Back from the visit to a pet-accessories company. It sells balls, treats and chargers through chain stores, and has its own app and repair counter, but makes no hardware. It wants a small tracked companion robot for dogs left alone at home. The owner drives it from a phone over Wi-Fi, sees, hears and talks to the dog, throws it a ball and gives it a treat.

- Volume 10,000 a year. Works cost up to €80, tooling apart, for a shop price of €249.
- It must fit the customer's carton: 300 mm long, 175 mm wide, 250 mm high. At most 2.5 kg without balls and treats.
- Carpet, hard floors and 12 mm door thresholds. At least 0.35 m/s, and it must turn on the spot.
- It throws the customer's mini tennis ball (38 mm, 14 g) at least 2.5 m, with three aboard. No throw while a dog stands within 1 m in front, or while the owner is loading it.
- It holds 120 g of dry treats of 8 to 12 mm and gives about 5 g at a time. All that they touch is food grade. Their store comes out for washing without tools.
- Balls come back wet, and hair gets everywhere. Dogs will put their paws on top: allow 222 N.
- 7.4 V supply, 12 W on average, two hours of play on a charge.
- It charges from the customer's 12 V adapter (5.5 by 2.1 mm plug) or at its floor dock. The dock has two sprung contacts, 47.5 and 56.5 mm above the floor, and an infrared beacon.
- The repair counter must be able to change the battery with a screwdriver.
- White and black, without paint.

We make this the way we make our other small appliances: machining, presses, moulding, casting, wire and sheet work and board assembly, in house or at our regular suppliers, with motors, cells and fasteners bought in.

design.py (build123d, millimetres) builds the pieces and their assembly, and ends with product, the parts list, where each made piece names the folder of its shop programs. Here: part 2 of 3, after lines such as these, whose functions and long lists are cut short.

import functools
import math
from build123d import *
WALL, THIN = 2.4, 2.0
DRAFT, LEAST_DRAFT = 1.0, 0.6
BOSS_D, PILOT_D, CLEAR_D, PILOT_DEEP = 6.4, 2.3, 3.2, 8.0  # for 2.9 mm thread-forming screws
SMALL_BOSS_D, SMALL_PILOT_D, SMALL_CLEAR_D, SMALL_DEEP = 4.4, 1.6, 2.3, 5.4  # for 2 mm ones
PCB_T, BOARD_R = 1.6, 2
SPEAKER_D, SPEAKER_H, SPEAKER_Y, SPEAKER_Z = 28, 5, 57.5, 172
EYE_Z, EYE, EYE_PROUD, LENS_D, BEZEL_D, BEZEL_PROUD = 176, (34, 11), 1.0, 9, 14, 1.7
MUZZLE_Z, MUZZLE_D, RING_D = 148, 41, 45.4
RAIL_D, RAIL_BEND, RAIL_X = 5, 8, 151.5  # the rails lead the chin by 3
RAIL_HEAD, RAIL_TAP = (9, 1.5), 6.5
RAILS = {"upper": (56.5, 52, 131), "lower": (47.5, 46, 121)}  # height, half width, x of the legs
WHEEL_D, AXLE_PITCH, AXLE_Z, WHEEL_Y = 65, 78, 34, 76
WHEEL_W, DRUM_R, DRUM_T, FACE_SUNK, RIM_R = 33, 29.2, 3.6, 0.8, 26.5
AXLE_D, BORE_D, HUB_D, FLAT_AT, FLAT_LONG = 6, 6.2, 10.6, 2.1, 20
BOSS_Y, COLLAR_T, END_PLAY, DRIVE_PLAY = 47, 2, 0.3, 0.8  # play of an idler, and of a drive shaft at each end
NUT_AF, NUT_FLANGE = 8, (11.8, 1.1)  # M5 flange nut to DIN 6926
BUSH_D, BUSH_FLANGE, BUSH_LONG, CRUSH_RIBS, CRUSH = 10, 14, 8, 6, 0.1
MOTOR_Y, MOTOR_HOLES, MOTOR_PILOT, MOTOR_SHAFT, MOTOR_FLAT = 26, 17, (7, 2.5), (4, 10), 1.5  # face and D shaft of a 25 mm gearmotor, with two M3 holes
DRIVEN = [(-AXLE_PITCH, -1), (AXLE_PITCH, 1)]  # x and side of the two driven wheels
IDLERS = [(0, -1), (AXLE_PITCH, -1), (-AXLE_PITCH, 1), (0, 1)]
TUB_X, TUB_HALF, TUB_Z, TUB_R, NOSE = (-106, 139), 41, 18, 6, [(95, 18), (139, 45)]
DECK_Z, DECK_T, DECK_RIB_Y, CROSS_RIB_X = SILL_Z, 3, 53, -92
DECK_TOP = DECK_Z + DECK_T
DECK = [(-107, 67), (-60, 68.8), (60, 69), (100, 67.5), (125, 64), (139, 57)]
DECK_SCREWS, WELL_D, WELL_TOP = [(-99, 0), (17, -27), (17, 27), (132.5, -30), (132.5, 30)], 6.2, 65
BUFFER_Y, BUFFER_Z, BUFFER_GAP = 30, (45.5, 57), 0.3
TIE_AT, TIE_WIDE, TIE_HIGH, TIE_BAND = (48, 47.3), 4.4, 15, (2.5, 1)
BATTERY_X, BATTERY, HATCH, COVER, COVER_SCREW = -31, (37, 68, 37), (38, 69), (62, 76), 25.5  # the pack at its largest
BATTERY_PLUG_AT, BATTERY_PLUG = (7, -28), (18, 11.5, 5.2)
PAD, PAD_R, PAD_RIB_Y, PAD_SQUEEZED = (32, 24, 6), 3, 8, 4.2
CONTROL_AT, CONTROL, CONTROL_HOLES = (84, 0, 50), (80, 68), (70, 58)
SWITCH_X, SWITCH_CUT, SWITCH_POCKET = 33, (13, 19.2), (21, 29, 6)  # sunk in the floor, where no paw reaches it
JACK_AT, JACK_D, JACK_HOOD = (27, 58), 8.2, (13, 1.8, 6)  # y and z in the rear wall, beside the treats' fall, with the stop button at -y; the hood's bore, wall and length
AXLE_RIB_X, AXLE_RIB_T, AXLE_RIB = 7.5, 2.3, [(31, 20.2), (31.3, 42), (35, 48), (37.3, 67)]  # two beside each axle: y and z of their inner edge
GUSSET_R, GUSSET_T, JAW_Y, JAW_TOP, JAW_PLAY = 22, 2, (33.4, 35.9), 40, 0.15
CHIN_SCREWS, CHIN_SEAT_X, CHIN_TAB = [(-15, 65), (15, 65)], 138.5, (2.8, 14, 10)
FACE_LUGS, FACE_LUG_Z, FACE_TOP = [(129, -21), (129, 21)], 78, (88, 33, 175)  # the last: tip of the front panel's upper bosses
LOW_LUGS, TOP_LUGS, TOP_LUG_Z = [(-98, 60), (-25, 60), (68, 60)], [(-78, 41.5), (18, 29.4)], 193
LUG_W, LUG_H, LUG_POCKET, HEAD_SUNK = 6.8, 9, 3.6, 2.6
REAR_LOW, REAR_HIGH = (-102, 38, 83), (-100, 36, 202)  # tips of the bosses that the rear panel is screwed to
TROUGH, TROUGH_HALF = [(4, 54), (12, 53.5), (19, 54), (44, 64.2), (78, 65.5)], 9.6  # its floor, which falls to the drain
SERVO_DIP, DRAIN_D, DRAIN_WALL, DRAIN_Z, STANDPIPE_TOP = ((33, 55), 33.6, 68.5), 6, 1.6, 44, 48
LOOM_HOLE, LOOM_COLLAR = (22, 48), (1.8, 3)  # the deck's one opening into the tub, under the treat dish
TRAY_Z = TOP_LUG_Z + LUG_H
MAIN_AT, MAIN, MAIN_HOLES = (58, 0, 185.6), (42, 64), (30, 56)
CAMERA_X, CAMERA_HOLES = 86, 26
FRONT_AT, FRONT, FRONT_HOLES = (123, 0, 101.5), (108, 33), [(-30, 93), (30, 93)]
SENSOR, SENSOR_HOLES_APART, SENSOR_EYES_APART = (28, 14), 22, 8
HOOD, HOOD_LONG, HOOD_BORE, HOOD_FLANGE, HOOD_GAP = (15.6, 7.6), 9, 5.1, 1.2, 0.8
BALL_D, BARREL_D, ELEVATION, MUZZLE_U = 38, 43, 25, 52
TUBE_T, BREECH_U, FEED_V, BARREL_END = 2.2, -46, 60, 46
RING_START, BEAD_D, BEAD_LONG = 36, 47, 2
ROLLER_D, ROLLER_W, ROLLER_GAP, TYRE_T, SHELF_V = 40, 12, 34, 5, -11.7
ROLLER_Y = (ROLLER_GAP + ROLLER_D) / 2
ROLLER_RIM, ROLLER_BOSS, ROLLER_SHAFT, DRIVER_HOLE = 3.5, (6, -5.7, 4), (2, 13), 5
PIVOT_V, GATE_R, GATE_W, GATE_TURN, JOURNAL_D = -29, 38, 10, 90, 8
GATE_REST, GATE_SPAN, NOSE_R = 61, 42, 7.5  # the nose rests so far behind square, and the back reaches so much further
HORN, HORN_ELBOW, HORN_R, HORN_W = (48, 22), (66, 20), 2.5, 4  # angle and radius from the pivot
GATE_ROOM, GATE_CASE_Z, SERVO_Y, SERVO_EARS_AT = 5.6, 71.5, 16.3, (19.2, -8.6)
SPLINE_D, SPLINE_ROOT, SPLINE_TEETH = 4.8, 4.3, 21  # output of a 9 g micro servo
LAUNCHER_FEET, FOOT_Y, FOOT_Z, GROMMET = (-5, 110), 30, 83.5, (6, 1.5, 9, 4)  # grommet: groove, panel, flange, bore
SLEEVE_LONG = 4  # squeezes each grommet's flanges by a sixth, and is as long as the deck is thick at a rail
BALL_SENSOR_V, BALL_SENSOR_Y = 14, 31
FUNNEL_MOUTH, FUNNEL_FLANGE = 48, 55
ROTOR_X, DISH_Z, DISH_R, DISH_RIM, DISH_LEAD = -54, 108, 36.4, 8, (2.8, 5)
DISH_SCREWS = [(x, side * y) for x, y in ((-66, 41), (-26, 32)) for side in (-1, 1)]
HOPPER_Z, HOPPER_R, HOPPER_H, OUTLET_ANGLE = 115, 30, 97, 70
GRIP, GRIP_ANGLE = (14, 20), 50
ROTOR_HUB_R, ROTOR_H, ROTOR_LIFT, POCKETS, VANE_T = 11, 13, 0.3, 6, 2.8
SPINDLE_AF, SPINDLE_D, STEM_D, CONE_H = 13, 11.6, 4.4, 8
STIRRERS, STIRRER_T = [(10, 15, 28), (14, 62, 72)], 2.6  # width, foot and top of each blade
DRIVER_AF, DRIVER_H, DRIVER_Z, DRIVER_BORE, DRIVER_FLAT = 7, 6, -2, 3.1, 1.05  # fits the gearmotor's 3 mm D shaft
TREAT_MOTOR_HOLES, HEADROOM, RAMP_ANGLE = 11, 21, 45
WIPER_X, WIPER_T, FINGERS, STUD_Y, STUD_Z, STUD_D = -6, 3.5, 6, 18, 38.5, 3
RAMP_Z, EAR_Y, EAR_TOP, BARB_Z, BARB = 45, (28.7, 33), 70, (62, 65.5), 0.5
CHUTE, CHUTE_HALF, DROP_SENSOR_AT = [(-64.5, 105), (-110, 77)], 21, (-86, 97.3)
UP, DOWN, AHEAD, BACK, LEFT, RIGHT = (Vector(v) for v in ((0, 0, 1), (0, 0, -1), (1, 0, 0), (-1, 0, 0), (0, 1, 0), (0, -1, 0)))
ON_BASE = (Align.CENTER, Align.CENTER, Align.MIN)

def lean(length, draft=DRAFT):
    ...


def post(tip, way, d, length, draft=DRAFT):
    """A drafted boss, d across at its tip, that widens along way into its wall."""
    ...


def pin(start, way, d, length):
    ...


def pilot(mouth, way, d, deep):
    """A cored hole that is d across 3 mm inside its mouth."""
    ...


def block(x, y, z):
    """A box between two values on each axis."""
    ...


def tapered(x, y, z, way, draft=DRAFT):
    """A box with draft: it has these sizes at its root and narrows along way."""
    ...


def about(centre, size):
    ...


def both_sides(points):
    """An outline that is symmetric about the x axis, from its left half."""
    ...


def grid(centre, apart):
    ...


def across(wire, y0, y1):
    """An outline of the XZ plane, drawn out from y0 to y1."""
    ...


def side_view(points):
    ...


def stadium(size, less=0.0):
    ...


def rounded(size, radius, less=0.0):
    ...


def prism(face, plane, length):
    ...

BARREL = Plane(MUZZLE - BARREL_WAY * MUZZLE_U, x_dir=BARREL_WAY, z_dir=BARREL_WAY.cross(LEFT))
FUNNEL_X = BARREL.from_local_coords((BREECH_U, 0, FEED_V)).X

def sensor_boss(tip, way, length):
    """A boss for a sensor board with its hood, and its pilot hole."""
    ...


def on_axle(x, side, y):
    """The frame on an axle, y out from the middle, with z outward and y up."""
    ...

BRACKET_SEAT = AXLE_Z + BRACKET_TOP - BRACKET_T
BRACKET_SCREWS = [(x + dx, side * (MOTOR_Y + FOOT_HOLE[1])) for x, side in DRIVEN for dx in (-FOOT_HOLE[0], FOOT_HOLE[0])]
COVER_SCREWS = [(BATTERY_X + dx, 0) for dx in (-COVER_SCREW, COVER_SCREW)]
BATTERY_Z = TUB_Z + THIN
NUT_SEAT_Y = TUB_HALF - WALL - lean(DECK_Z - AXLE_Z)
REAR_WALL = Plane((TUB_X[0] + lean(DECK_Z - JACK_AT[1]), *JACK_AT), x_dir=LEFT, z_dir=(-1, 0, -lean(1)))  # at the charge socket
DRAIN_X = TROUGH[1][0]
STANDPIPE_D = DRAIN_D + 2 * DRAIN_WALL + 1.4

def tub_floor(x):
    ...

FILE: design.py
def tub_body(inset):
    with BuildPart() as body:
        extrude(Pos(sum(TUB_X) / 2, 0, DECK_Z) * rounded((TUB_X[1] - TUB_X[0], 2 * TUB_HALF), TUB_R, inset), TUB_Z + inset - DECK_Z, taper=DRAFT)
        add(across(side_view([(x, tub_floor(x) + 1.2 * inset) for x in (NOSE[0][0], 150)] + [(150, 0), (NOSE[0][0] - 30, 0)]), -50, 50), mode=Mode.SUBTRACT)
        add(tapered(about(BATTERY_X, COVER[0] + 0.6 + 2 * inset), about(0, COVER[1] + 0.6 + 6 * inset), (TUB_Z - 1, BATTERY_Z + inset), UP), mode=Mode.SUBTRACT)
        long, wide, deep = SWITCH_POCKET
        add(tapered(about(SWITCH_X, long + 2 * inset), about(0, wide + 2 * inset), (TUB_Z - 1, TUB_Z + deep + inset), UP), mode=Mode.SUBTRACT)
    return body.part


def pillar(x, y, foot, top):
    """A screw pillar, and the holes that core it: the pilot from above, and for a tall one a bore from below."""
    holes = [pilot((x, y, top), DOWN, PILOT_D, min(PILOT_DEEP + 2, top - foot - 1))]
    if top - foot > 16:
        holes.append(post((x, y, top - PILOT_DEEP - 3.5), DOWN, 3.2, top - foot - PILOT_DEEP, 0.8))
    return post((x, y, top), DOWN, BOSS_D - 0.4, top - foot - 0.3, 0.8), holes


def axle_boss(x, side, d):
    return post((x, side * BOSS_Y, AXLE_Z), RIGHT * side, d, BOSS_Y - NUT_SEAT_Y - 1)


def nut_jaw():
    """A plate between an idler's two ribs. The locknut drops into its notch, which holds four of its flats."""
    half = (NUT_AF + JAW_PLAY) / 2
    knee = AXLE_Z - lean(half, 30)
    notch = [(half, knee), (half + lean(JAW_TOP - knee, LEAST_DRAFT), JAW_TOP)]
    with BuildPart() as jaw:
        add(tapered(about(0, 2 * AXLE_RIB_X), JAW_Y, (AXLE_RIB[0][1], JAW_TOP), UP, LEAST_DRAFT))
        add(across(side_view([(0, knee - lean(half, 30)), *notch, *[(-x, z) for x, z in notch[::-1]]]), *JAW_Y), mode=Mode.SUBTRACT)
    return jaw.part


def axle_ribs(idler):
    """Round an axle on the left, at x = 0: two ribs that take its moment to the floor and the rim, and three gussets outside.
    At an idler, a ledge holds the nut at the axle's height and a jaw keeps it from turning."""
    foot, top = AXLE_RIB[0][1], AXLE_RIB[-1][1]
    wall = TUB_HALF - WALL + 0.7
    with BuildPart() as ribs:
        add([tapered(about(x, AXLE_RIB_T), (25, wall), (foot, top), UP, LEAST_DRAFT) for x in (-AXLE_RIB_X, AXLE_RIB_X)])
        with BuildSketch(Plane.YZ):
            Polygon(*AXLE_RIB[::-1], (TUB_HALF, foot), (TUB_HALF, top), align=None)
        extrude(amount=10, both=True, mode=Mode.INTERSECT)
        if idler:
            add(nut_jaw())
            add(tapered(about(0, 1.8), (JAW_Y[1] - 1, wall), (foot, AXLE_Z - NUT_FLANGE[0] / 2 - 0.05), UP))
        with BuildPart(mode=Mode.PRIVATE) as gusset:
            with BuildSketch(Plane.XZ):
                Polygon((0, wall - BOSS_Y), (GUSSET_R + 2, wall - BOSS_Y), (5, -0.6), (0, -0.6), align=None)
            extrude(amount=GUSSET_T, both=True)
            add(tapered((-1, GUSSET_R + 3), about(0, GUSSET_T), (wall - BOSS_Y, 0), UP), mode=Mode.INTERSECT)
        add([on_axle(0, 1, BOSS_Y) * Rot(0, 0, turn) * gusset.part for turn in (0, 90, 180)])
    return ribs.part


def jack_hood():
    bore, thick, long = JACK_HOOD
    with BuildPart() as hood:
        add(post((0, 0, long), DOWN, bore + 2 * thick, long + 1.2))
        add(post((0, 0, -1.2), UP, bore, long + 2), mode=Mode.SUBTRACT)
        add(tapered((-20, 20), (-20, 0), (-1.2, long), UP), mode=Mode.INTERSECT)
    return hood.part


def well(x, y):
    """A tube up from the floor, through which the driver reaches a screw of the deck, and its holes."""
    seat, deep = WELL_TOP - WALL, WELL_TOP - TUB_Z
    return post((x, y, WELL_TOP), DOWN, WELL_D + 3.8, deep, LEAST_DRAFT), [post((x, y, seat), DOWN, WELL_D, deep, LEAST_DRAFT), pin((x, y, seat), UP, CLEAR_D, WALL)]


def buffer_outline(ahead=0.0):
    """A rib on the nose, close behind both rails, which hands a knock on to the tub."""
    tip = RAIL_X - RAIL_D / 2 - BUFFER_GAP
    return [(tip - lean(BUFFER_Z[1] - BUFFER_Z[0], LEAST_DRAFT) + ahead, BUFFER_Z[0]), (tip + ahead, BUFFER_Z[1]), (TUB_X[1] + 0.3 + ahead, DECK_Z)]


def chin_tab(y, extra=0.0):
    """A tab of the deck that hangs in a notch of the nose."""
    thick, wide, high = CHIN_TAB
    return tapered(about(CHIN_SEAT_X - thick / 2, thick + 0.12 + 8 * extra), about(y, wide + 2 * extra), (DECK_Z + 0.5, DECK_Z - high - extra), DOWN, LEAST_DRAFT)


def make_tub():
    pillars = [pillar(x, y, tub_floor(x), top) for places, top in ((grid(CONTROL_AT, CONTROL_HOLES), CONTROL_AT[2]), (BRACKET_SCREWS, BRACKET_SEAT)) for x, y in places]
    pillars += [well(x, y) for x, y in DECK_SCREWS]
    with BuildPart() as tub:
        add(tub_body(0))
        add(tub_body(WALL), mode=Mode.SUBTRACT)
        add([body & tub_body(1) for body, _ in pillars])
        for y in (-BUFFER_Y, BUFFER_Y):
            rib = across(side_view(buffer_outline() + [(TUB_X[1] - 1.5, DECK_Z), (TUB_X[1] - 1.5, BUFFER_Z[0])]), y - 2, y + 2)
            add(rib & tapered((130, 150), about(y, 2.8), (DECK_Z, BUFFER_Z[0] - 1), DOWN, LEAST_DRAFT))
        for x in about(BATTERY_X, HATCH[0] + 1.8):  # the battery's bay
            add(tapered(about(x, 1.8), about(0, 2 * NUT_SEAT_Y + 2), (BATTERY_Z + 1, 44), UP, LEAST_DRAFT))
        for x, y in grid((BATTERY_X, 0), (16, HATCH[1] + 5)):
            add(tapered(about(x, 1.8), about(y, 5), (BATTERY_Z + 1, 44), UP, LEAST_DRAFT))
        for x, y in COVER_SCREWS:
            add(post((x, y, BATTERY_Z + PILOT_DEEP + 1), DOWN, BOSS_D, PILOT_DEEP))
            add(pilot((x, y, BATTERY_Z), UP, PILOT_D, PILOT_DEEP + 1), mode=Mode.SUBTRACT)
        add(block(about(BATTERY_X, HATCH[0] - 0.2), about(0, HATCH[1] - 0.2), (TUB_Z, 44)), mode=Mode.SUBTRACT)
        add([post((DRAIN_X, 0, STANDPIPE_TOP), DOWN, STANDPIPE_D + 2 * DRAIN_WALL, STANDPIPE_TOP - TUB_Z - 1, LEAST_DRAFT), REAR_WALL.location * jack_hood()])
        add([hole for _, holes in pillars for hole in holes] + [post((DRAIN_X, 0, STANDPIPE_TOP), DOWN, STANDPIPE_D, STANDPIPE_TOP, LEAST_DRAFT)], mode=Mode.SUBTRACT)
        for places, outside, bore in ((DRIVEN, BUSH_D + 4.6, BUSH_D + 0.06), (IDLERS, 11, 5.2)):
            ribs = axle_ribs(places is IDLERS)
            for x, side in places:
                add([axle_boss(x, side, outside), Pos(x, 0, 0) * Rot(0, 0, 90 - 90 * side) * ribs])
                mouth = Plane((x, side * BOSS_Y, AXLE_Z), z_dir=RIGHT * side)
                add([pin(mouth.origin, mouth.z_dir, bore, 11), Solid.make_cone(bore / 2 + 0.4, bore / 2 - 0.4, 0.8, mouth)], mode=Mode.SUBTRACT)
        for x, side in DRIVEN:  # crush ribs grip the bush
            with Locations(on_axle(x, side, BOSS_Y - BUSH_LONG)):
                with PolarLocations(BUSH_D / 2 - CRUSH + 0.6, CRUSH_RIBS):
                    Cylinder(0.6, BUSH_LONG - 1, align=ON_BASE)
        add([block(about(SWITCH_X, SWITCH_CUT[0]), about(0, SWITCH_CUT[1]), (TUB_Z, AXLE_Z)), *(pin((TUB_X[0] - 1, y, JACK_AT[1]), AHEAD, JACK_D, 5) for y in about(0, 2 * JACK_AT[0]))], mode=Mode.SUBTRACT)
        add([chin_tab(y, 0.3) for y, _ in CHIN_SCREWS], mode=Mode.SUBTRACT)
    return tub.part


def make_battery_cover():
    with BuildPart() as cover:
        extrude(rounded(COVER, 2), THIN)
        add([pin((x - BATTERY_X, y, 0), UP, CLEAR_D, THIN) for x, y in COVER_SCREWS], mode=Mode.SUBTRACT)
    return cover.part


def make_battery_pad():
    with BuildPart() as pad:
        extrude(rounded(PAD[:2], PAD_R), PAD[2])
    return pad.part


POST_TOP = FOOT_Z - GROMMET[1]
LAUNCHER_SCREWS = [(x, side * FOOT_Y) for x in LAUNCHER_FEET for side in (1, -1)]
SHELL_SCREWS = [(x, side * y) for side in (-1, 1) for x, y in LOW_LUGS]
RAIL_SCREWS = [(x, side * half) for _, half, x in RAILS.values() for side in (1, -1)]


def sunk_screws():
    """x, y, height of the seat and width of the boss for each screw that holds a shell or the front panel from below."""
    return [(x, y, DECK_Z + HEAD_SUNK + WALL, 13) for x, y in SHELL_SCREWS] + [(x, y, FACE_LUG_Z, 10) for x, y in FACE_LUGS]


def trough(grown, top=DECK_TOP):
    """The deck's hollow under gate and servo, grown by so much. What wet balls shed runs down it and out through the tub's floor."""
    (x0, z0), (x1, z1) = TROUGH[0], TROUGH[-1]
    dip_x, dip_y, dip_z = SERVO_DIP
    floor = [(x, z - 1.05 * grown) for x, z in [(x0 - 3, z0), *TROUGH[1:-1], (x1 + 3, z1)]]
    with BuildPart() as hollow:
        add(across(side_view(floor + [(x1 + 3, top), (x0 - 3, top)]), -20, 20))
        add(tapered((x0 - grown, x1 + grown), about(0, 2 * (TROUGH_HALF + grown)), (DECK_TOP, DRAIN_Z), DOWN), mode=Mode.INTERSECT)
        add(tapered((dip_x[0] - grown, dip_x[1] + grown), (0, dip_y + grown), (top, dip_z - grown), DOWN))
    return hollow.part


def make_deck():
    """It closes the tub over the control board."""
    pillars = [pillar(x, y, DECK_Z, DISH_Z) for x, y in DISH_SCREWS]
    with BuildPart() as deck:
        with BuildSketch(Plane.XY.offset(DECK_Z)):
            Polygon(*both_sides(DECK), align=None)
            with Locations([(TIE_AT[0], side * y) for y in about(TIE_AT[1], TIE_WIDE + 1.5) for side in (1, -1)]):
                Rectangle(TIE_BAND[0] + 1, 1.5, mode=Mode.SUBTRACT)
        extrude(amount=DECK_T)
        add([trough(THIN, DECK_Z + 1), post((DRAIN_X, 0, DRAIN_Z), UP, DRAIN_D + 2 * DRAIN_WALL, TROUGH[1][1] - DRAIN_Z - 0.5)])
        add([trough(0), post((DRAIN_X, 0, DRAIN_Z), UP, DRAIN_D, TROUGH[0][1] - DRAIN_Z + 1)], mode=Mode.SUBTRACT)
        extrude(Pos(ROTOR_X, 0, DECK_TOP) * rounded(LOOM_HOLE, 4, -LOOM_COLLAR[0]), LOOM_COLLAR[1], taper=DRAFT)
        extrude(Pos(ROTOR_X, 0, DECK_Z) * rounded(LOOM_HOLE, 4), DECK_T + LOOM_COLLAR[1], taper=-DRAFT, mode=Mode.SUBTRACT)
        for x, y in RAIL_SCREWS:  # a brass sleeve in each takes the screw's force and the charging current
            add(post((x, y, DECK_Z + SLEEVE_LONG), DOWN, RAIL_HEAD[0] + 1, SLEEVE_LONG - 1))
            add(pin((x, y, DECK_Z), UP, GROMMET[3] + 0.1, SLEEVE_LONG), mode=Mode.SUBTRACT)
        for x, y in DECK_SCREWS:
            add(post((x, y, WELL_TOP), UP, BOSS_D, DECK_Z - WELL_TOP + 1))
            add(pilot((x, y, WELL_TOP), UP, PILOT_D, PILOT_DEEP), mode=Mode.SUBTRACT)
        for x, y, z, d in sunk_screws():
            add(post((x, y, z), DOWN, d, z - DECK_TOP + 0.6))
            add([post((x, y, z - WALL), DOWN, WELL_D, z - WALL - DECK_Z), pin((x, y, DECK_Z), UP, CLEAR_D, z - DECK_Z)], mode=Mode.SUBTRACT)
        for y, z in CHIN_SCREWS:
            add(chin_tab(y))
            add(prism(stadium((20, CLEAR_D)), Plane((CHIN_SEAT_X - 4, y, z - 10 + CLEAR_D / 2), x_dir=UP, z_dir=AHEAD), 5), mode=Mode.SUBTRACT)
        add([body for body, _ in pillars])
        add([hole for _, holes in pillars for hole in holes], mode=Mode.SUBTRACT)
        for x, y in LAUNCHER_SCREWS:
            add(post((x, y, POST_TOP), DOWN, BOSS_D + 0.6, POST_TOP - DECK_TOP + 1))
            add(pilot((x, y, POST_TOP), DOWN, PILOT_D, 9.6), mode=Mode.SUBTRACT)
        for side in (1, -1):
            add(tapered(about(BATTERY_X + 3, PAD[0] - 8), about(side * PAD_RIB_Y, 1.8), (DECK_Z + 1, BATTERY_Z + BATTERY[2] + PAD_SQUEEZED), DOWN))
            add(tapered((-50, 100), about(side * (TUB_HALF + 1.1), 1.8), (DECK_Z + 1, DECK_Z - 2), DOWN))  # locates the deck on the tub
            add([tapered(about(x, 28), about(side * (TUB_HALF - WALL - 1.05), 1.8), (DECK_Z + 1, DECK_Z - 2.5), DOWN) for x in (-AXLE_PITCH, 0, AXLE_PITCH)])  # props the rim over each axle
            add(tapered((-101, 104), about(side * DECK_RIB_Y, 2.6), (DECK_TOP - 1, DECK_TOP + 11.5), UP))
            x, y, z = REAR_LOW
            add(tapered((x + 8, x + 10.4), about(side * y, 10), (DECK_TOP - 1, z + 5), UP, LEAST_DRAFT))
            add(post((x, side * y, z), AHEAD, BOSS_D, 9))
            add(pilot((x, side * y, z), AHEAD, PILOT_D, PILOT_DEEP), mode=Mode.SUBTRACT)
        add(tapered(about(CROSS_RIB_X, DECK_T), about(0, 2 * DECK_RIB_Y), (DECK_TOP - 1, DECK_TOP + 10), UP, LEAST_DRAFT))  # carries the shells' rear lugs over the tub's rim
    return deck.part


# ======== launcher, in the barrel's frame
PIVOT = Vector(BREECH_U, 0, PIVOT_V)
TO_BARREL = BARREL.location.inverse()


def in_barrel(x, z):
    point = BARREL.to_local_coords(Vector(x, 0, z))
    return point.X, point.Z


LAUNCHER_JOINS = [(4, 28.8), (-74.8, 34), in_barrel(-9, 97), in_barrel(80, 84), (20, -29)]


def ball_way(d, past=0.0):
    """The feed tube and the barrel, mitred at the breech."""
    corner = Vector(BREECH_U, 0, 0)
    mitre = Plane(corner, z_dir=(1, 0, -1))
    barrel = pin(corner + BACK * d, AHEAD, d, d + BARREL_END - BREECH_U + past).split(mitre, Keep.TOP)
    return barrel.fuse(pin(corner + DOWN * d, UP, d, d + FEED_V + past).split(mitre, Keep.BOTTOM))


def swung(angle, radius):
    """A point of the gate's plane, from its pivot; the angle is forward from square to the barrel."""
    return radius * math.sin(math.radians(angle)), radius * math.cos(math.radians(angle))


def gate_case(extra, height):
    """The room in which the gate swings, grown by extra: its back behind the pivot, its horn ahead. It is open below, and so drains."""
    back, horn = GATE_R + 1.5, HORN[1] + HORN_R + 1.5
    with BuildPart() as case:
        with BuildSketch(Plane(PIVOT + RIGHT, x_dir=AHEAD, z_dir=RIGHT)):
            with BuildLine():
                ThreePointArc(swung(-100, back), swung(-60, back), swung(-10, back))
                Line(swung(-10, back), swung(40, horn))
                ThreePointArc(swung(40, horn), swung(100, horn), swung(170, horn))
                Line(swung(170, horn), swung(-100, back))
            make_face()
            if extra:
                offset(amount=extra)
        extrude(amount=-height - 1, taper=DRAFT)
    return case.part


def roller_screw_holes():
    return [pin((u, ROLLER_Y, SHELF_V - 1), UP, CLEAR_D, 5) for u in about(0, MOTOR_HOLES)]


def roller_window():
    return tapered((-17.8, 17.8), (4, 30), (SHELF_V + WALL + 0.3, 17.8), RIGHT, LEAST_DRAFT)


def servo_ears():
    return [PIVOT + Vector(u, SERVO_Y - 2.5, 0) for u in SERVO_EARS_AT]


def ball_sensor_bosses():
    return [Vector(BREECH_U, BALL_SENSOR_Y - HOOD_FLANGE, v) for v in about(BALL_SENSOR_V, SENSOR_HOLES_APART)]


def launcher_half(servo_side):
    """The left half carries the servo and the screw bosses; the right one, before it is mirrored, the gate's journal and the ball sensor."""
    outside = BARREL_D + 2 * TUBE_T
    web = [(12, 20), (9, 33.5), (-19, 33.5), (-19, FEED_V), (-72, FEED_V), (-80, 38), (-80, 28), in_barrel(-14, 100), in_barrel(-14, 78), in_barrel(117, 78), in_barrel(117, 92), (27, -33), (30, -20)]
    with BuildPart() as foot:
        add(tapered((-8, 8), (-1, FOOT_Y + 6), (FOOT_Z - 0.33, FOOT_Z + GROMMET[1] + 0.33), LEFT, LEAST_DRAFT))
        for x in (-7, 7):
            add(tapered(about(x, 2.1), (-1, FOOT_Y + 6), (FOOT_Z - 0.2, FOOT_Z + 7), LEFT, LEAST_DRAFT))
        add(prism(stadium((30, GROMMET[0])), Plane((0, FOOT_Y + 15 - GROMMET[0] / 2, FOOT_Z - 1), x_dir=LEFT, z_dir=UP), 4), mode=Mode.SUBTRACT)
    with BuildPart() as half:
        add([ball_way(outside), pin((RING_START - 2.5, 0, 0), AHEAD, BEAD_D + 2.8, BARREL_END - RING_START + 2.5)])
        add([across(side_view(web), -1, WALL), gate_case(TUBE_T, GATE_ROOM + TUBE_T)])
        add([(TO_BARREL * Pos(x, 0, 0)) * foot.part for x in LAUNCHER_FEET])
        shelf = tapered((-24, 24), (16, 53), about(SHELF_V + WALL / 2, WALL + 2 * lean(ROLLER_Y - 16, LEAST_DRAFT)), LEFT, LEAST_DRAFT)
        add([shelf, *(tapered(about(u, 2.4), (19, 53), (SHELF_V + 0.6, 8), LEFT, LEAST_DRAFT) for u in (-22.6, 22.6))])
        add(prism(stadium((30, 6.6)), Plane((0, ROLLER_Y + 15 - 3.3, SHELF_V - 1), x_dir=LEFT, z_dir=UP), 5), mode=Mode.SUBTRACT)  # the motor's spigot slides in here
        add(roller_screw_holes(), mode=Mode.SUBTRACT)  # these fix the roller gap
        if servo_side:
            add([post(ear, RIGHT, SMALL_BOSS_D - 0.2, ear.Y - GATE_ROOM - 0.5) for ear in servo_ears()])
            add([post((u, 9, v), RIGHT, BOSS_D, 8) for u, v in LAUNCHER_JOINS])
            add([pilot(ear, RIGHT, SMALL_PILOT_D, SMALL_DEEP + 1) for ear in servo_ears()] + [pilot((u, 0, v), LEFT, PILOT_D, PILOT_DEEP - 0.2) for u, v in LAUNCHER_JOINS], mode=Mode.SUBTRACT)
            add([pin(PIVOT, LEFT, 12, 9), pin(PIVOT + AHEAD * 6.6, LEFT, 6.2, 9)], mode=Mode.SUBTRACT)
        else:
            bosses, holes = zip(*(sensor_boss(tip, RIGHT, tip.Y - BARREL_D / 2 - 0.5) for tip in ball_sensor_bosses()))
            add(bosses)
            add([*holes, *(pin((u, 0, v), LEFT, CLEAR_D, WALL) for u, v in LAUNCHER_JOINS)], mode=Mode.SUBTRACT)
            add([pin(PIVOT, LEFT, JOURNAL_D + 0.25, 9), prism(stadium(HOOD, -0.15), Plane((BREECH_U, 10, BALL_SENSOR_V), x_dir=UP, z_dir=LEFT), 16)], mode=Mode.SUBTRACT)
        add([ball_way(BARREL_D, 1), gate_case(0, GATE_ROOM), roller_window()], mode=Mode.SUBTRACT)
        with BuildSketch():  # the muzzle ring's seat
            u, bead, neck = RING_START, BEAD_D / 2 + 0.1, RING_D / 2 + 0.1
            Polygon((u - 0.3, 0), (u - 0.3, BARREL_D / 2 - 0.5), (u, bead), (u + BEAD_LONG + 0.2, bead), (u + BEAD_LONG + 0.3, neck), (BARREL_END + 1, neck), (BARREL_END + 1, 0), align=None)
        revolve(axis=Axis.X, mode=Mode.SUBTRACT)
        add(tapered((-150, BARREL_END - 0.05), (0, 70), (-100, FEED_V - 0.05), LEFT), mode=Mode.INTERSECT)
        add(TO_BARREL * tapered((-50, 200), (0, 70), (GATE_CASE_Z, 250), LEFT), mode=Mode.INTERSECT)
    return half.part


def make_left_launcher_half():
    return launcher_half(True)


def make_right_launcher_half():
    with BuildPart() as half:
        add(mirror(launcher_half(False), Plane.XZ, mode=Mode.PRIVATE))
    return half.part


def make_muzzle_ring():
    long = MUZZLE_U - RING_START - 0.6
    with BuildPart() as ring:
        with BuildSketch(Plane.XZ):
            Polygon((BARREL_D / 2, 0), (BEAD_D / 2, 0), (BEAD_D / 2, BEAD_LONG), (RING_D / 2, BEAD_LONG), (RING_D / 2 - lean(long, LEAST_DRAFT), long), (MUZZLE_D / 2 + 0.6, long), (MUZZLE_D / 2, long - 0.6), align=None)
        revolve(axis=Axis.Z)
    return ring.part


def gate_wing(inset):
    """A round nose, which pushes the ball level with its centre, and a back about the pivot, on which the next ball waits."""
    throat = Vector(swung(-GATE_REST, GATE_R - NOSE_R)) + Vector(swung(160 - GATE_REST, NOSE_R))
    with BuildSketch() as wing:
        with BuildLine():
            back = ThreePointArc(*(swung(-GATE_REST - GATE_SPAN * f, GATE_R) for f in (1, 0.5, 0)))
            TangentArc(back @ 1, throat, tangent=back % 1)
            Polyline(throat, (0, 0), back @ 0)
        make_face()
        fillet(wing.vertices().sort_by_distance(back @ 0)[0], 3)
        if inset:
            offset(amount=-inset)
            Circle(6.4, mode=Mode.SUBTRACT)
    return wing.face()


def toothed(outside, root, teeth):
    """The section of a spline or a straight knurl."""
    with BuildSketch() as section:
        Polygon(*[swung(180 * k / teeth, (root if k % 2 else outside) / 2)[::-1] for k in range(2 * teeth)], align=None)
    return section.face()


def make_gate():
    """At rest its horn keeps the ball in the breech, however the robot is tipped; it sinks as the nose pushes. Its z points to the right, away from the servo."""
    with BuildPart() as gate:
        for way in (1, -1):
            extrude(gate_wing(0), GATE_W / 2, dir=UP * way, taper=DRAFT)
        for way in (1, -1):
            extrude(Pos(0, 0, way * GATE_W / 2) * gate_wing(THIN + 0.2), GATE_W / 2 - 1.2, dir=DOWN * way, taper=DRAFT, mode=Mode.SUBTRACT)
        with BuildSketch():
            Polygon((0, 3), (0, -4), swung(*HORN_ELBOW), swung(*HORN), align=None)
            with Locations(swung(*HORN)):
                Circle(HORN_R)
        extrude(amount=HORN_W / 2, both=True)
        add([post((0, 0, way * (GATE_W / 2 + 0.3)), DOWN * way, 9.4, GATE_W / 2 + 0.3) for way in (1, -1)])
        add(pin((0, 0, 0), UP, JOURNAL_D, GATE_ROOM + TUBE_T))
        add(prism(toothed(SPLINE_D + 0.06, SPLINE_ROOT + 0.06, SPLINE_TEETH), Plane((0, 0, -2.5), x_dir=BACK, z_dir=DOWN), 4), mode=Mode.SUBTRACT)
        add([pin((0, 0, -3), UP, SMALL_CLEAR_D, 4), post((0, 0, -0.5), UP, 4.6, 10)], mode=Mode.SUBTRACT)  # the horn screw clamps it to the spline's end
    return gate.part


def roller_bore():
    """Drilled blind, so that the hub is pressed on as far as the shaft's end."""
    r, end = ROLLER_SHAFT[0] / 2, SHELF_V + ROLLER_SHAFT[1]
    return pin((0, 0, end), DOWN, 2 * r, end - ROLLER_BOSS[1]).fuse(Solid.make_cone(r, 0, 0.6 * r, Plane((0, 0, end))))


def make_roller_hub():
    """Its zinc rim is the flywheel: a throw takes a fifth of its speed. A driver reaches the motor's screws through the web."""
    rim, half = ROLLER_D / 2 - TYRE_T, ROLLER_W / 2
    boss, foot, top = ROLLER_BOSS[0] / 2, *ROLLER_BOSS[1:]
    inner = rim - ROLLER_RIM
    with BuildPart() as hub:
        with BuildSketch(Plane.XZ) as section:
            Polygon((0, foot), (boss - 0.2, foot), (boss, -1), (inner, -1), (inner + 0.2, -half), (rim - 0.15, -half), (rim, 0), (rim - 0.15, half), (inner + 0.2, half),
                    (inner, 1), (boss, 1), (boss - 0.15, top), (0, top), align=None)
            fillet([corner for corner in section.vertices() if abs(abs(corner.Y) - 1) < 0.01], 0.5)
        revolve(axis=Axis.Z)
        add([pin((x, 0, -1), UP, DRIVER_HOLE - 0.2, 2) for x in about(0, MOTOR_HOLES)] + [roller_bore()], mode=Mode.SUBTRACT)
    return hub.part


def make_roller_tyre():
    """Rubber of 40 Shore A, which takes a part of the ball's squeeze. Its bore is 3 % under the hub. It is stretched on and bonded, or it would lift off at speed."""
    bore, half = ROLLER_D / 2 - TYRE_T - 0.5, ROLLER_W / 2
    with BuildPart() as tyre:
        with BuildSketch(Plane.XZ):
            Polygon((bore, -half), (ROLLER_D / 2 - 0.6, -half), (ROLLER_D / 2, 0.6 - half), (ROLLER_D / 2, half - 0.6), (ROLLER_D / 2 - 0.6, half), (bore, half), align=None)
        revolve(axis=Axis.Z)
    return tyre.part


FUNNEL_SEAT = TRAY_Z + WALL
FUNNEL_FOOT = BARREL.offset(FEED_V + 1.5)


def funnel_body(inset, past=0.0):
    low = FUNNEL_FOOT.origin.Z - 45
    return Solid.make_cone(BARREL_D / 2 - 1.2 + THIN - inset, FUNNEL_MOUTH / 2 + THIN - inset, FUNNEL_SEAT + THIN + past - low, Plane((FUNNEL_X, 0, low)))


def make_ball_funnel():
    x, y = TOP_LUGS[1]
    with BuildPart() as funnel:
        add(funnel_body(0))
        split(bisect_by=FUNNEL_FOOT)
        with BuildSketch(Plane.XY.offset(FUNNEL_SEAT)):
            with Locations((FUNNEL_X, 0)):
                Circle(FUNNEL_FLANGE / 2)
            with Locations((x, 0)):
                SlotCenterToCenter(2 * y, 5.8, rotation=90)
                with GridLocations(1, 2 * y, 1, 2):
                    Circle(CLEAR_D / 2, mode=Mode.SUBTRACT)
        extrude(amount=THIN)
        add(funnel_body(THIN, 0.1), mode=Mode.SUBTRACT)
    return funnel.part


# ======== treat unit
DISH_FLOOR = DISH_Z + WALL
VANE_TOP, COVER_Z = ROTOR_LIFT + ROTOR_H, ROTOR_H + HEADROOM
COVER_X = WIPER_X - WIPER_T - WALL / 2
CHUTE_WAY = Vector(CHUTE[0][0] - CHUTE[1][0], 0, CHUTE[0][1] - CHUTE[1][1]).normalized()
DROP_SENSOR = Plane((DROP_SENSOR_AT[0], -CHUTE_HALF - HOOD_LONG - 0.2, DROP_SENSOR_AT[1]), x_dir=CHUTE_WAY, z_dir=LEFT)  # on the board's face


def hopper_r(z):
    return HOPPER_R + lean(z, LEAST_DRAFT)


def groove_size(z):
    """Width of the hopper's two grooves at a height, and the span from one's floor to the other's."""
    wider = 2 * lean(z - COVER_Z, LEAST_DRAFT)
    return WALL + 0.3 + wider, 2 * EAR_Y[1] + wider


def grooves(grown, top=HOPPER_H, foot=COVER_Z):
    wide, long = groove_size(top)
    return tapered(about(COVER_X, wide + 2 * grown), about(0, long + 2 * grown), (top, foot), DOWN, LEAST_DRAFT)


def hopper_bore(grown=0.0):
    return post((0, 0, 0), UP, 2 * (HOPPER_R + grown), HOPPER_H, LEAST_DRAFT)


def barb_window(side):
    return block(about(COVER_X, groove_size(BARB_Z[0])[0] - 0.1), (side * (EAR_Y[1] - 1), side * (EAR_Y[1] + 4)), (BARB_Z[0] - 0.5, BARB_Z[1] + 0.2))

def make_hopper():
    """The rotor's case as well: it lifts out with rotor, cover and treats, and all of it can be washed. It holds 0.23 litres, some 120 g."""
    foot, outside = DISH_FLOOR - HOPPER_Z, hopper_r(HOPPER_H) + THIN
    with BuildPart() as hopper:
        with BuildSketch(Plane.XZ):
            Polygon((0, -THIN), (HOPPER_R - 0.4, -THIN), (HOPPER_R - 0.3, foot), (HOPPER_R + 0.8, foot), (hopper_r(foot) + THIN, foot + 1.2), (outside, HOPPER_H), (0, HOPPER_H), align=None)
        revolve(axis=Axis.Z)
        add(grooves(THIN, foot=COVER_Z - THIN))
        with BuildSketch(Plane.XY.offset(HOPPER_H - THIN)):  # two tabs to lift it by
            with Locations([Rot(0, 0, side * GRIP_ANGLE) * Pos(outside, 0) for side in (1, -1)]):
                RectangleRounded(*GRIP, 4)
        extrude(amount=THIN)
        add([hopper_bore(), grooves(0), barb_window(1), barb_window(-1), pin((0, 0, 0), DOWN, SPINDLE_D + 0.8, THIN)], mode=Mode.SUBTRACT)
        with BuildSketch() as outlet:  # a vane always stands between it and the treats
            Circle(HOPPER_R - 0.5)
            Circle(ROTOR_HUB_R - 0.5, mode=Mode.SUBTRACT)
            Polygon((0, 0), *((-40, side * lean(40, OUTLET_ANGLE / 2)) for side in (1, -1)), align=None, mode=Mode.INTERSECT)
            fillet([corner for corner in outlet.vertices() if abs(corner.Y) > 1], 2)
        extrude(amount=-THIN, mode=Mode.SUBTRACT)
    return hopper.part


def make_treat_rotor():
    """Silicone of 70 Shore A: a vane folds back from a wedged treat or a tongue at some 3 N. A pocket takes 2.5 g, and two make a portion."""
    with BuildPart() as rotor:
        Cone(ROTOR_HUB_R, ROTOR_HUB_R - lean(ROTOR_H), ROTOR_H, align=ON_BASE)
        with PolarLocations(0, POCKETS, 90):
            add(tapered((ROTOR_HUB_R - 1, HOPPER_R - 0.6), about(0, VANE_T), (0, ROTOR_H), UP))
        with BuildSketch():  # it is stretched over the spindle's hexagon
            RegularPolygon(SPINDLE_AF / 2 - 0.15, 6, major_radius=False, rotation=90)
        extrude(amount=ROTOR_H, mode=Mode.SUBTRACT)
    return rotor.part


def spindle_socket():
    """It drops over the driver, at the latest when the motor has turned a sixth."""
    foot, top = DRIVER_Z - 0.4, DRIVER_Z + DRIVER_H
    with BuildPart() as socket:
        with BuildSketch(Plane.XY.offset(foot)):
            RegularPolygon(DRIVER_AF / 2 + 0.17, 6, major_radius=False)
        extrude(amount=top - foot, taper=LEAST_DRAFT)
        add([Solid.make_cone(SPINDLE_D / 2 - 0.8, DRIVER_AF / 2 - 0.5, 2, Plane((0, 0, foot))), post((0, 0, VANE_TOP + 2), DOWN, DRIVER_AF - 1.2, VANE_TOP + 3 - top),
             Solid.make_cone(DRIVER_AF / 2 - 0.6, 1, CONE_H - 2.5, Plane((0, 0, VANE_TOP + 2)))])
    return socket.part


def make_rotor_spindle():
    """It runs in the hopper's floor, sheds treats from its cone into the pockets, and stirs them in the throat and over the ramp."""
    foot, cone, top = DRIVER_Z - 0.4, VANE_TOP + 1, STIRRERS[-1][2]
    with BuildPart() as spindle:
        with BuildSketch(Plane.XZ):
            Polygon((0, foot), (SPINDLE_D / 2, foot), (SPINDLE_D / 2, VANE_TOP), (ROTOR_HUB_R - 0.2, VANE_TOP), (ROTOR_HUB_R - 0.2, cone), (STEM_D / 2, VANE_TOP + CONE_H),
                    (STEM_D / 2, top - 2), (0, top - 2), align=None)
        revolve(axis=Axis.Z)
        with BuildSketch(Plane.XY.offset(ROTOR_LIFT)):
            RegularPolygon(SPINDLE_AF / 2, 6, major_radius=False, rotation=90)
        extrude(amount=ROTOR_H)
        with BuildSketch(Plane.YZ):
            for wide, low, high in STIRRERS:
                with Locations((0, (low + high) / 2)):
                    RectangleRounded(wide, high - low, 3)
        extrude(amount=STIRRER_T / 2, both=True)
        add(spindle_socket(), mode=Mode.SUBTRACT)
    return spindle.part


def make_rotor_driver():
    """A steel hexagon on the motor's flat, which would crush a moulded bore when a treat jams."""
    with BuildPart() as driver:
        with BuildSketch():
            RegularPolygon(DRIVER_AF / 2, 6, major_radius=False)
            Circle(DRIVER_BORE / 2, mode=Mode.SUBTRACT)
            with Locations((0, DRIVER_FLAT)):
                Rectangle(DRIVER_BORE, 1, align=(Align.CENTER, Align.MIN))
        extrude(amount=DRIVER_H)
    return driver.part


def studs():
    return [Vector(WIPER_X - WIPER_T, y, STUD_Z) for y in (-STUD_Y, 0, STUD_Y)]


def cover_face(under=0.0):
    """The cover's front and its ramp in the side view, or a line so deep under them."""
    x, z = WIPER_X - WIPER_T - under, RAMP_Z - lean(under, 45 - RAMP_ANGLE / 2)
    return [(x, COVER_Z), (x, z), (x - HOPPER_R, z + lean(HOPPER_R, RAMP_ANGLE))]


def make_rotor_cover():
    """A ramp over the outlet, high enough for a treat to ride under it on a vane. Its two ears slide down the hopper's grooves and snap into their windows."""
    with BuildPart() as cover:
        add(across(side_view(cover_face() + cover_face(WALL)[::-1]), -EAR_Y[1], EAR_Y[1]))
        add(hopper_bore(-0.3), mode=Mode.INTERSECT)
        with BuildPart():
            add(grooves(-0.15, EAR_TOP))
            add(block((-20, 0), about(0, 2 * EAR_Y[0]), (RAMP_Z - 1, EAR_TOP)), mode=Mode.SUBTRACT)
            add(block((-20, 0), about(0, 2 * EAR_Y[0] - 4), (0, RAMP_Z)), mode=Mode.SUBTRACT)
        y = groove_size(BARB_Z[1])[1] / 2
        with BuildSketch(Plane.YZ.offset(COVER_X)):
            Polygon((y - 1, BARB_Z[0]), (y - 0.2, BARB_Z[0]), (y + BARB, BARB_Z[1] - 0.5), (y + BARB, BARB_Z[1]), (y - 1, BARB_Z[1]), align=None)
            mirror(about=Plane.YZ)
        extrude(amount=WALL / 2, both=True)
        add([pin(stud, BACK, STUD_D + 0.1, WALL) for stud in studs()], mode=Mode.SUBTRACT)
    return cover.part


def make_wiper():
    """Its fingers level the pockets, and each gives way to a treat that stands proud. Three studs button it to the cover."""
    half, lip = EAR_Y[0] - 2.2, VANE_TOP + 0.6
    edge = math.sqrt(HOPPER_R**2 - (WIPER_X - WIPER_T) ** 2) - 0.3
    with BuildPart() as wiper:
        with BuildSketch(Plane.YZ.offset(WIPER_X)):
            notch = [(-3, lip + 5.5), (-ROTOR_HUB_R, lip)]  # over the spindle's cone
            right = [*notch, (-half + 1, lip), (-edge, COVER_Z - 6), (-edge, COVER_Z - 0.3), (-half, COVER_Z - 0.3), (-half, RAMP_Z)]
            Polygon(*[(-y, z) for y, z in right], *right[::-1], align=None)
            with Locations((0, COVER_Z - 1 - HEADROOM / 2)):
                with GridLocations(2 * edge / FINGERS, 1, FINGERS - 1, 1):
                    SlotOverall(HEADROOM, 1.2, rotation=90, mode=Mode.SUBTRACT)
        extrude(amount=-WIPER_T)
        add(across(side_view([(WIPER_X - WIPER_T + 0.6, RAMP_Z), (WIPER_X, RAMP_Z), (WIPER_X, RAMP_Z - WIPER_T + 0.6)]), -edge, edge), mode=Mode.SUBTRACT)
        for stud in studs():
            add([pin(stud, BACK, STUD_D, WALL), Solid.make_cone(STUD_D / 2 + 0.6, STUD_D / 2 - 0.5, 2.5, Plane(stud + BACK * WALL, z_dir=BACK))])
    return wiper.part


def chute_body(inset, top=DISH_FLOOR):
    (x0, z0), (x1, z1) = CHUTE
    slope, lift, out = (z0 - z1) / (x0 - x1), (inset - THIN) * 1.2, THIN - inset + lean(top - DISH_FLOOR)
    with BuildPart() as body:
        add(tapered((x1 - 5 - inset, x0 + out), about(0, 2 * (CHUTE_HALF + out)), (top, z1 - 8), DOWN))
        add(across(side_view([(x, z1 + slope * (x - x1) + lift) for x in (x1 - 20, x0 + 10)] + [(x0 + 10, 50), (x1 - 20, 50)]), -30, 30), mode=Mode.SUBTRACT)
    return body.part


def chute_mouth(less=0.0):
    """What lies beyond the chute's lip and above its sloping rim."""
    x1, z1 = CHUTE[1]
    return across(side_view([(x1 + less, 50), (x1 + less, z1 + 9 - less), (-92 + less, DISH_FLOOR - less), (-92 + less, 130), (-140, 130), (-140, 50)]), -60, 60)


def drop_sensor_hole():
    return prism(stadium(HOOD, -0.15), DROP_SENSOR, HOOD_LONG + 1.5)


def make_treat_chute():
    """The dish that carries the motor and centres the hopper, and the chute from it, across which a sensor sees the treats fall."""
    seat, top = hopper_r(0) + THIN + 0.4, DISH_FLOOR + DISH_RIM
    bosses, holes = zip(*(sensor_boss(DROP_SENSOR.from_local_coords((x, 0, HOOD_FLANGE)), LEFT, HOOD_LONG - HOOD_FLANGE - 0.8) for x in about(0, SENSOR_HOLES_APART)))
    with BuildPart() as chute:
        with BuildSketch(Plane.XZ.shift_origin((ROTOR_X, 0, 0))):
            Polygon((0, DISH_Z), (DISH_R, DISH_Z), (DISH_R, DISH_FLOOR), (DISH_R - lean(DISH_RIM), top), (seat + DISH_LEAD[0], top), (seat, top - DISH_LEAD[1]), (seat - 0.05, DISH_FLOOR), (0, DISH_FLOOR), align=None)
        revolve(axis=Axis((ROTOR_X, 0, 0), UP))
        with BuildSketch(Plane.XY.offset(DISH_Z)):
            for at in DISH_SCREWS:
                with Locations(Pos(at) * Rot(0, 0, math.degrees(math.atan2(at[1], at[0] - ROTOR_X))) * Pos(-6, 0)):
                    SlotCenterToCenter(12, 8)
        extrude(amount=WALL)
        add([chute_body(0), *bosses])
        add([chute_body(THIN, top + 1), chute_mouth(), drop_sensor_hole(), *holes], mode=Mode.SUBTRACT)
        add([pin((x, y, DISH_Z), UP, CLEAR_D, WALL) for x, y in DISH_SCREWS], mode=Mode.SUBTRACT)
        add([pin((ROTOR_X, 0, DISH_Z), UP, 5.2, WALL)] + [pin((ROTOR_X, y, DISH_Z), UP, SMALL_CLEAR_D, WALL) for y in about(0, TREAT_MOTOR_HOLES)], mode=Mode.SUBTRACT)
    return chute.part


# ======== circuit boards, bare
def board(size, holes, hole_d):
    with BuildPart() as laminate:
        with BuildSketch():
            RectangleRounded(*size, BOARD_R)
            with Locations(holes):
                Circle(hole_d / 2, mode=Mode.SUBTRACT)
        extrude(amount=PCB_T)
    return laminate.part


BOARDS = {
    "control": (CONTROL, grid((0, 0), CONTROL_HOLES), CLEAR_D),
    "main": (MAIN, grid((0, 0), MAIN_HOLES), 2.2),
    "front": (FRONT, [(y, z - FRONT_AT[2]) for y, z in FRONT_HOLES], 2.2),
    "sensor": (SENSOR, [(x, 0) for x in about(0, SENSOR_HOLES_APART)], 2.2),
}
# Centre of each keyed socket on its board; the sensor and front boards carry theirs on the back
SOCKETS = {
    "control": {"battery": (-26.5, -14), "switch": (-33, 3), "charger": (-21, 29.5), "stop": (-21, -29.5), "right track": (-8, 29.5), "left track": (-6, -29.5), "right loom": (-7, -18.5), "left loom": (-7, 18.5)},
    "main": {"link": (0, 28), "speaker": (17, 18), "lid": (-10, 20), "camera": (16.5, 3), "front": (0, -27.5)},
    "front": {"main": (-41, 9)},
    "sensor": {"control": (0, 0)},
}
LOOM_WAYS = {"right loom": (24, 24), "left loom": (18, 16)}  # pins of each loom's socket, and the number of the one that stays empty
PH_PITCH, GH_PITCH = 2, 1.25  # JST sockets of the link, and of the camera and the front board


def make_control_board():
    return board(*BOARDS["control"])


def make_main_board():
    return board(*BOARDS["main"])


def make_front_board():
    return board(*BOARDS["front"])


def make_sensor_board():
    return board(*BOARDS["sensor"])


def make_sensor_hood():
    """Black, and clamped to a sensor board by its two screws: a tube each for emitter and receiver, and a wall between them."""
    with BuildPart() as hood:
        extrude(stadium(HOOD), HOOD_LONG, taper=LEAST_DRAFT)
        with BuildSketch():
            SlotCenterToCenter(SENSOR_HOLES_APART, SMALL_BOSS_D + 0.6)
            with GridLocations(SENSOR_HOLES_APART, 1, 2, 1):
                Circle(SMALL_CLEAR_D / 2, mode=Mode.SUBTRACT)
        extrude(amount=HOOD_FLANGE)
        add([post((x, 0, HOOD_LONG), DOWN, HOOD_BORE, HOOD_LONG) for x in about(0, SENSOR_EYES_APART)], mode=Mode.SUBTRACT)
    return hood.part


# ======== bought parts
def screw(d, long, head_d, head_h, point, socket=0):
    """A pan or button head screw: cross recess, or a hexagon socket of that size."""
    with BuildPart() as part:
        with BuildSketch(Plane.XZ):
            Polygon((0, -long), (d / 2 - point * 0.49, -long), (d / 2, point - long), (d / 2, 0), (head_d / 2, 0), (head_d / 2, head_h * (0.2 if socket else 0.55)),
                    (head_d * 0.44, head_h * (0.5 if socket else 0.8)), (head_d * 0.26, head_h), (0, head_h), align=None)
        revolve(axis=Axis.Z)
        with BuildSketch(Plane.XY.offset(head_h)):
            if socket:
                RegularPolygon(socket / 2, 6, major_radius=False)
            else:
                Rectangle(head_d * 0.48, d * 0.22)
                Rectangle(d * 0.22, head_d * 0.48)
        extrude(amount=-head_h * 0.62, mode=Mode.SUBTRACT)
    return part.part


def ring(outside, bore, high):
    with BuildPart() as part:
        Cylinder(outside / 2, high, align=ON_BASE)
        if bore:
            Cylinder(bore / 2, high, align=ON_BASE, mode=Mode.SUBTRACT)
    return part.part


def nut(d, flats, high, collar=0.0):
    with BuildPart() as part:
        with BuildSketch():
            RegularPolygon(flats / 2, 6, major_radius=False)
        extrude(amount=high)
        if collar:
            Cylinder(flats / 2 - 0.3, high + collar, align=ON_BASE)
        Cylinder(d / 2, high + collar, align=ON_BASE, mode=Mode.SUBTRACT)
    return part.part


def make_flange_nut():
    with BuildPart() as part:
        add([nut(5, NUT_AF, 5, 2), ring(NUT_FLANGE[0], 5, NUT_FLANGE[1])])
    return part.part


def make_set_screw():
    with BuildPart() as part:
        add(pin((0, 0, 0), DOWN, 3, 4))
        with BuildSketch():
            RegularPolygon(0.75, 6, major_radius=False)
        extrude(amount=-1.5, mode=Mode.SUBTRACT)
    return part.part


def motor_case(lengths, spigot, shaft_d, holes, thread):
    """A round motor behind its face: lengths lists diameter and length of gearbox and can."""
    with BuildPart() as case:
        z = 0
        for d, long in lengths:
            add(pin((0, 0, z), DOWN, d, long))
            z -= long
        add([block(about(x, 0.6), about(0, 2.4), (z - 2, z)) for x in about(0, d * 0.7)] + [pin((0, 0, 0), UP, *spigot)])
        add([pin((0, 0, -6), UP, shaft_d + 0.06, 10)] + [pin((x, 0, 0), DOWN, thread, 4) for x in about(0, holes)], mode=Mode.SUBTRACT)
    return case.part


def motor_shaft(d, long, flat=0.0, knurl=0.0):
    with BuildPart() as shaft:
        add(pin((0, 0, -5.9), UP, d, long + 5.9))
        if knurl:
            add(prism(toothed(d + 0.2, d - 0.1, 12), Plane((0, 0, long - knurl - 1)), knurl))
        if flat:
            add(block((-3, 3), (flat, 4), (2.6, long)), mode=Mode.SUBTRACT)
    return shaft.part


def make_bush():
    with BuildPart() as bush:
        add([pin((0, 0, 0), UP, BUSH_FLANGE, COLLAR_T), pin((0, 0, 0), DOWN, BUSH_D, BUSH_LONG)])
        add(pin((0, 0, -BUSH_LONG), UP, AXLE_D + 0.02, 12), mode=Mode.SUBTRACT)
    return bush.part


def make_grommet():
    groove, panel, flange, bore = GROMMET
    with BuildPart() as grommet:
        add([pin((0, 0, 0), UP, flange, panel), pin((0, 0, 0), DOWN, groove, panel), pin((0, 0, -panel), DOWN, flange, panel)])
        add(pin((0, 0, -2 * panel), UP, bore, 3 * panel), mode=Mode.SUBTRACT)
    return grommet.part


def make_servo_case():
    """Micro servo, 22.8 x 12.2, ear holes 27.8 apart; z = 0 under its ears."""
    with BuildPart() as case:
        add([block((-16.7, 6.1), about(0, 12.2), (-15.9, 6.8)), block((-21.45, 10.85), about(0, 12.2), (0, 2.5)), pin((0, 0, 6.8), UP, 11.6, 4), pin((-6.6, 0, 6.8), UP, 5.6, 4)])
        add([pin((-u, 0, 0), UP, 2, 2.5) for u in SERVO_EARS_AT] + [pin((0, 0, 8.8), UP, 4.9, 2)], mode=Mode.SUBTRACT)
    return case.part


def make_servo_output():
    with BuildPart() as output:
        add([pin((0, 0, 8.85), UP, SPLINE_D, 1.95), prism(toothed(SPLINE_D, SPLINE_ROOT, SPLINE_TEETH), Plane((0, 0, 10.8)), 3)])
        add(pin((0, 0, 13.8), DOWN, 2, 4.5), mode=Mode.SUBTRACT)
    return output.part


def make_camera():
    """Board camera with an M12 x 0.5 cone lens, looking along z; z = 0 is the board's front."""
    with BuildPart() as camera:
        add([block(about(0, 32), about(0, 18), (-1.2, 0)), block(about(0, 14), about(0, 14), (0, 6)), pin((0, 0, 6), UP, 12, 4), pin((0, 0, 10), UP, LENS_D, 9.5)])
        add([pin((x, 0, 0), DOWN, 2.2, 2) for x in about(0, CAMERA_HOLES)] + [Solid.make_cone(2, 3.6, 1, Plane((0, 0, 18.5)))], mode=Mode.SUBTRACT)
    return camera.part


def make_speaker():
    with BuildPart() as speaker:
        with BuildSketch(Plane.XZ):
            Polygon((0, -1), (SPEAKER_D / 2 - 2, -0.5), (SPEAKER_D / 2 - 2, 0), (SPEAKER_D / 2, 0), (SPEAKER_D / 2, -2), (11, -2.8), (6.8, -2.8), (6.8, -SPEAKER_H), (0, -SPEAKER_H), align=None)
        revolve(axis=Axis.Z)
    return speaker.part


def make_battery():
    """Four 18650 cells and their protection board in a sleeve, with the mated three-pole MR30 plug on top."""
    with BuildPart() as pack:
        Box(*BATTERY, align=ON_BASE)
        fillet(pack.edges().filter_by(Axis.Y), 8)
        with Locations((*BATTERY_PLUG_AT, BATTERY[2])):
            Box(*BATTERY_PLUG, align=ON_BASE)
    return pack.part


def make_switch():
    with BuildPart() as switch:
        add([block(about(0, 21), about(0, 15), (0, 2)), block(about(0, 19), about(0, 12.7), (-11, 0)), across(side_view([(-8.3, 2), (8.3, 2), (8.3, 5), (0, 3), (-8.3, 3)]), -5, 5)])
        add([block(about(x, 0.8), about(0, 4.8), (-17, -11)) for x in (-3.5, 3.5)])
        add([across(side_view([(end * 9.4, -2.5), (end * 10.1, -2.5), (end * 9.4, -8)]), -3, 3) for end in (1, -1)])  # snap wedges
    return switch.part


def make_jack():
    with BuildPart() as jack:
        add([pin((0, 0, 0), UP, 10, 2), pin((0, 0, 0), DOWN, 8, 8), pin((0, 0, -8), DOWN, 6.5, 5)])
        add(pin((0, 0, 2), DOWN, 5.6, 9), mode=Mode.SUBTRACT)
        add(pin((0, 0, -7), UP, 2, 8))
    return jack.part


def make_stop_button():
    """Push button for an 8 mm hole; z = 0 is the wall's face."""
    with BuildPart() as button:
        add([pin((0, 0, 0), UP, 10, 2), pin((0, 0, 0), UP, 7, 5), pin((0, 0, 0), DOWN, 8, 8), pin((0, 0, -8), DOWN, 6.5, 5)])
    return button.part


def make_solder_tag():
    with BuildPart() as tag:
        with BuildSketch():
            Circle(2.75)
            with Locations((6, 0)):
                SlotOverall(12, 3)
            Circle(CLEAR_D / 2, mode=Mode.SUBTRACT)
            with Locations((10.5, 0)):
                Circle(0.7, mode=Mode.SUBTRACT)
        extrude(amount=0.3)
    return tag.part


def make_cable_tie():
    wide, thick = TIE_BAND
    with BuildPart() as tie:
        with BuildSketch(Plane.YZ):
            with Locations((0, TIE_HIGH / 2)):
                RectangleRounded(TIE_WIDE + 2 * thick + 0.1, TIE_HIGH + 2 * thick + 0.1, thick)
                Rectangle(TIE_WIDE + 0.1, TIE_HIGH + 0.1, mode=Mode.SUBTRACT)
        extrude(amount=wide / 2, both=True)
        with Locations((0, 0, TIE_HIGH + 0.1)):
            Box(4.5, 4.5, 3.6, align=ON_BASE)
    return tie.part


def make_reed_switch():
    with BuildPart() as reed:
        Box(14, 3.6, 3, align=ON_BASE)
    return reed.part


def make_ball():
    with BuildPart() as ball:
        Sphere(BALL_D / 2)
    return ball.part


# ======== places
SIDES = (-1, 1)  # right, left
CORE_D, COLOURS = 1.0, ("red", "black", "yellow", "white", "blue", "green", "orange", "grey")  # thin-walled AWG 24, for 3 A
LOOM_LANE, LOOM_X, LOOM_Z = 20.5, (-86, 46, 60), (78.3, 67.5, 60, 66.8)  # y in the tub; x of the loop and of the last rise; heights over the deck, in the loop and over the plug


def facing(at, way, x_dir=None):
    """A place whose z points along way."""
    return Plane(at, x_dir=x_dir, z_dir=way).location


def mirrored(plane, side):
    flip = lambda v: (v.X, side * v.Y, v.Z)
    return facing(flip(plane.origin), flip(plane.z_dir), flip(plane.x_dir))


def copies(name, *numbers):
    return [f"{name}-{n}" for n in numbers]


def span(name, first, last):
    return copies(name, *range(first, last + 1))


def cable(d, colour, *corners):
    """A cable along straight runs, with each corner bent to a radius of 3.5 diameters."""
    corners = [Vector(corner) for corner in corners]
    ways = [(b - a).normalized() for a, b in zip(corners, corners[1:])]
    through = [(corners[0], ways[0])]
    for corner, before, after in zip(corners[1:], ways, ways[1:]):
        back = 3.5 * d * math.tan(math.radians(before.get_angle(after)) / 2)
        through += [(corner - before * back, before), (corner + after * back, after)]
    through.append((corners[-1], ways[-1]))
    return {"d": d, "finish": f"{colour} plastic", "through": [["body", [round(v, 2) for v in at], [round(v, 3) for v in way]] for at, way in through]}


def side_by_side(cores, apart, *corners, pitch=CORE_D):
    """The corners of each core of a flat lead."""
    return [[Vector(corner) + Vector(apart).normalized() * pitch * (k - (cores - 1) / 2) for corner in corners] for k in range(cores)]


def ribbon(starts, apart, corners, ends):
    """A flat lead between two sockets: each core joins the two pins of its number."""
    return [cable(CORE_D, colour, *start, *way, *end) for colour, start, way, end in zip(COLOURS, starts, side_by_side(len(starts), apart, *corners), ends)]


def loom_pins(name):
    """Where the wired pins of a loom's socket lie on the control board, in the order of their numbers."""
    (x, y), (ways, empty) = SOCKETS["control"][name], LOOM_WAYS[name]
    return [(x + k // 2 * 2 - (ways / 2 - 1), y + 1 - k % 2 * 2) for k in range(ways) if k + 1 != empty]


def loom(name, side, leads):
    """One side's leads, in the order of their pins; each gives its cores' first corners and the x at which they join the bundle (None: in the tub).
    The bundle runs back along the deck, down through its opening and round a loop of slack, and forward over the battery to its one plug."""
    cables = []
    for k, ((start, join_x), (x, y)) in enumerate(zip([(core, join_x) for cores, join_x in leads for core in cores], loom_pins(name))):
        layer, row = (CORE_D * n for n in divmod(k, 3))
        out, high, lane, drop = side * (TIE_AT[1] - CORE_D + row), LOOM_Z[0] + layer, side * (LOOM_LANE - layer), ROTOR_X + CORE_D - row
        upper, lower, over = LOOM_Z[1] + row, LOOM_Z[2] - row, LOOM_Z[3] - row
        on_deck = [(join_x, out, high), (drop, out, high), (drop, lane, high), (drop, lane, upper)] if join_x else [(drop - 22, lane, upper)]
        in_tub = [(LOOM_X[0] - row, lane, upper), (LOOM_X[0] - row, lane, lower), (LOOM_X[1], lane, lower), (LOOM_X[2], lane, over)]
        socket = Vector(CONTROL_AT) + Vector(x, y, PCB_T + 1)
        cables.append(cable(CORE_D, COLOURS[k % len(COLOURS)], *start, *on_deck, *in_tub, (socket.X, socket.Y, over), socket))
    return cables


def two_leads(d, starts, corners, end, apart):
    """A red and a black lead: each from its own terminal and first corners, then side by side to the two pins of a socket."""
    return [cable(d, colour, *start, *(Vector(corner) + Vector(1, 1, 1) * side * d / 2 for corner in corners), *(at + Vector(apart) * side / 2 for at in end))
            for start, side, colour in zip(starts, SIDES, ("red", "black"))]


if __name__ == "__main__":
    HERE, LAUNCHER = Location(), BARREL.location
    WHEELS = DRIVEN + IDLERS
    MOTORS = [on_axle(x, side, MOTOR_Y) for x, side in DRIVEN]
    HUB_FACES = [on_axle(x, side, WHEEL_Y - FACE_SUNK + END_PLAY / 2 * ((x, side) in IDLERS)) for x, side in WHEELS]
    ROLLERS = [LAUNCHER * Pos(0, side * ROLLER_Y, SHELF_V) * Rot(side * LEAST_DRAFT, 0, 0) * Pos(0, 0, -SHELF_V) for side in SIDES]  # square to their drafted shelves
    SERVO = LAUNCHER * facing(PIVOT + LEFT * SERVO_Y, RIGHT, BACK)
    GATE = LAUNCHER * facing(PIVOT, RIGHT, AHEAD)
    JACK, SWITCH, HOPPER = REAR_WALL.location, facing((SWITCH_X, 0, TUB_Z + SWITCH_POCKET[2]), DOWN, LEFT), Pos(ROTOR_X, 0, HOPPER_Z)
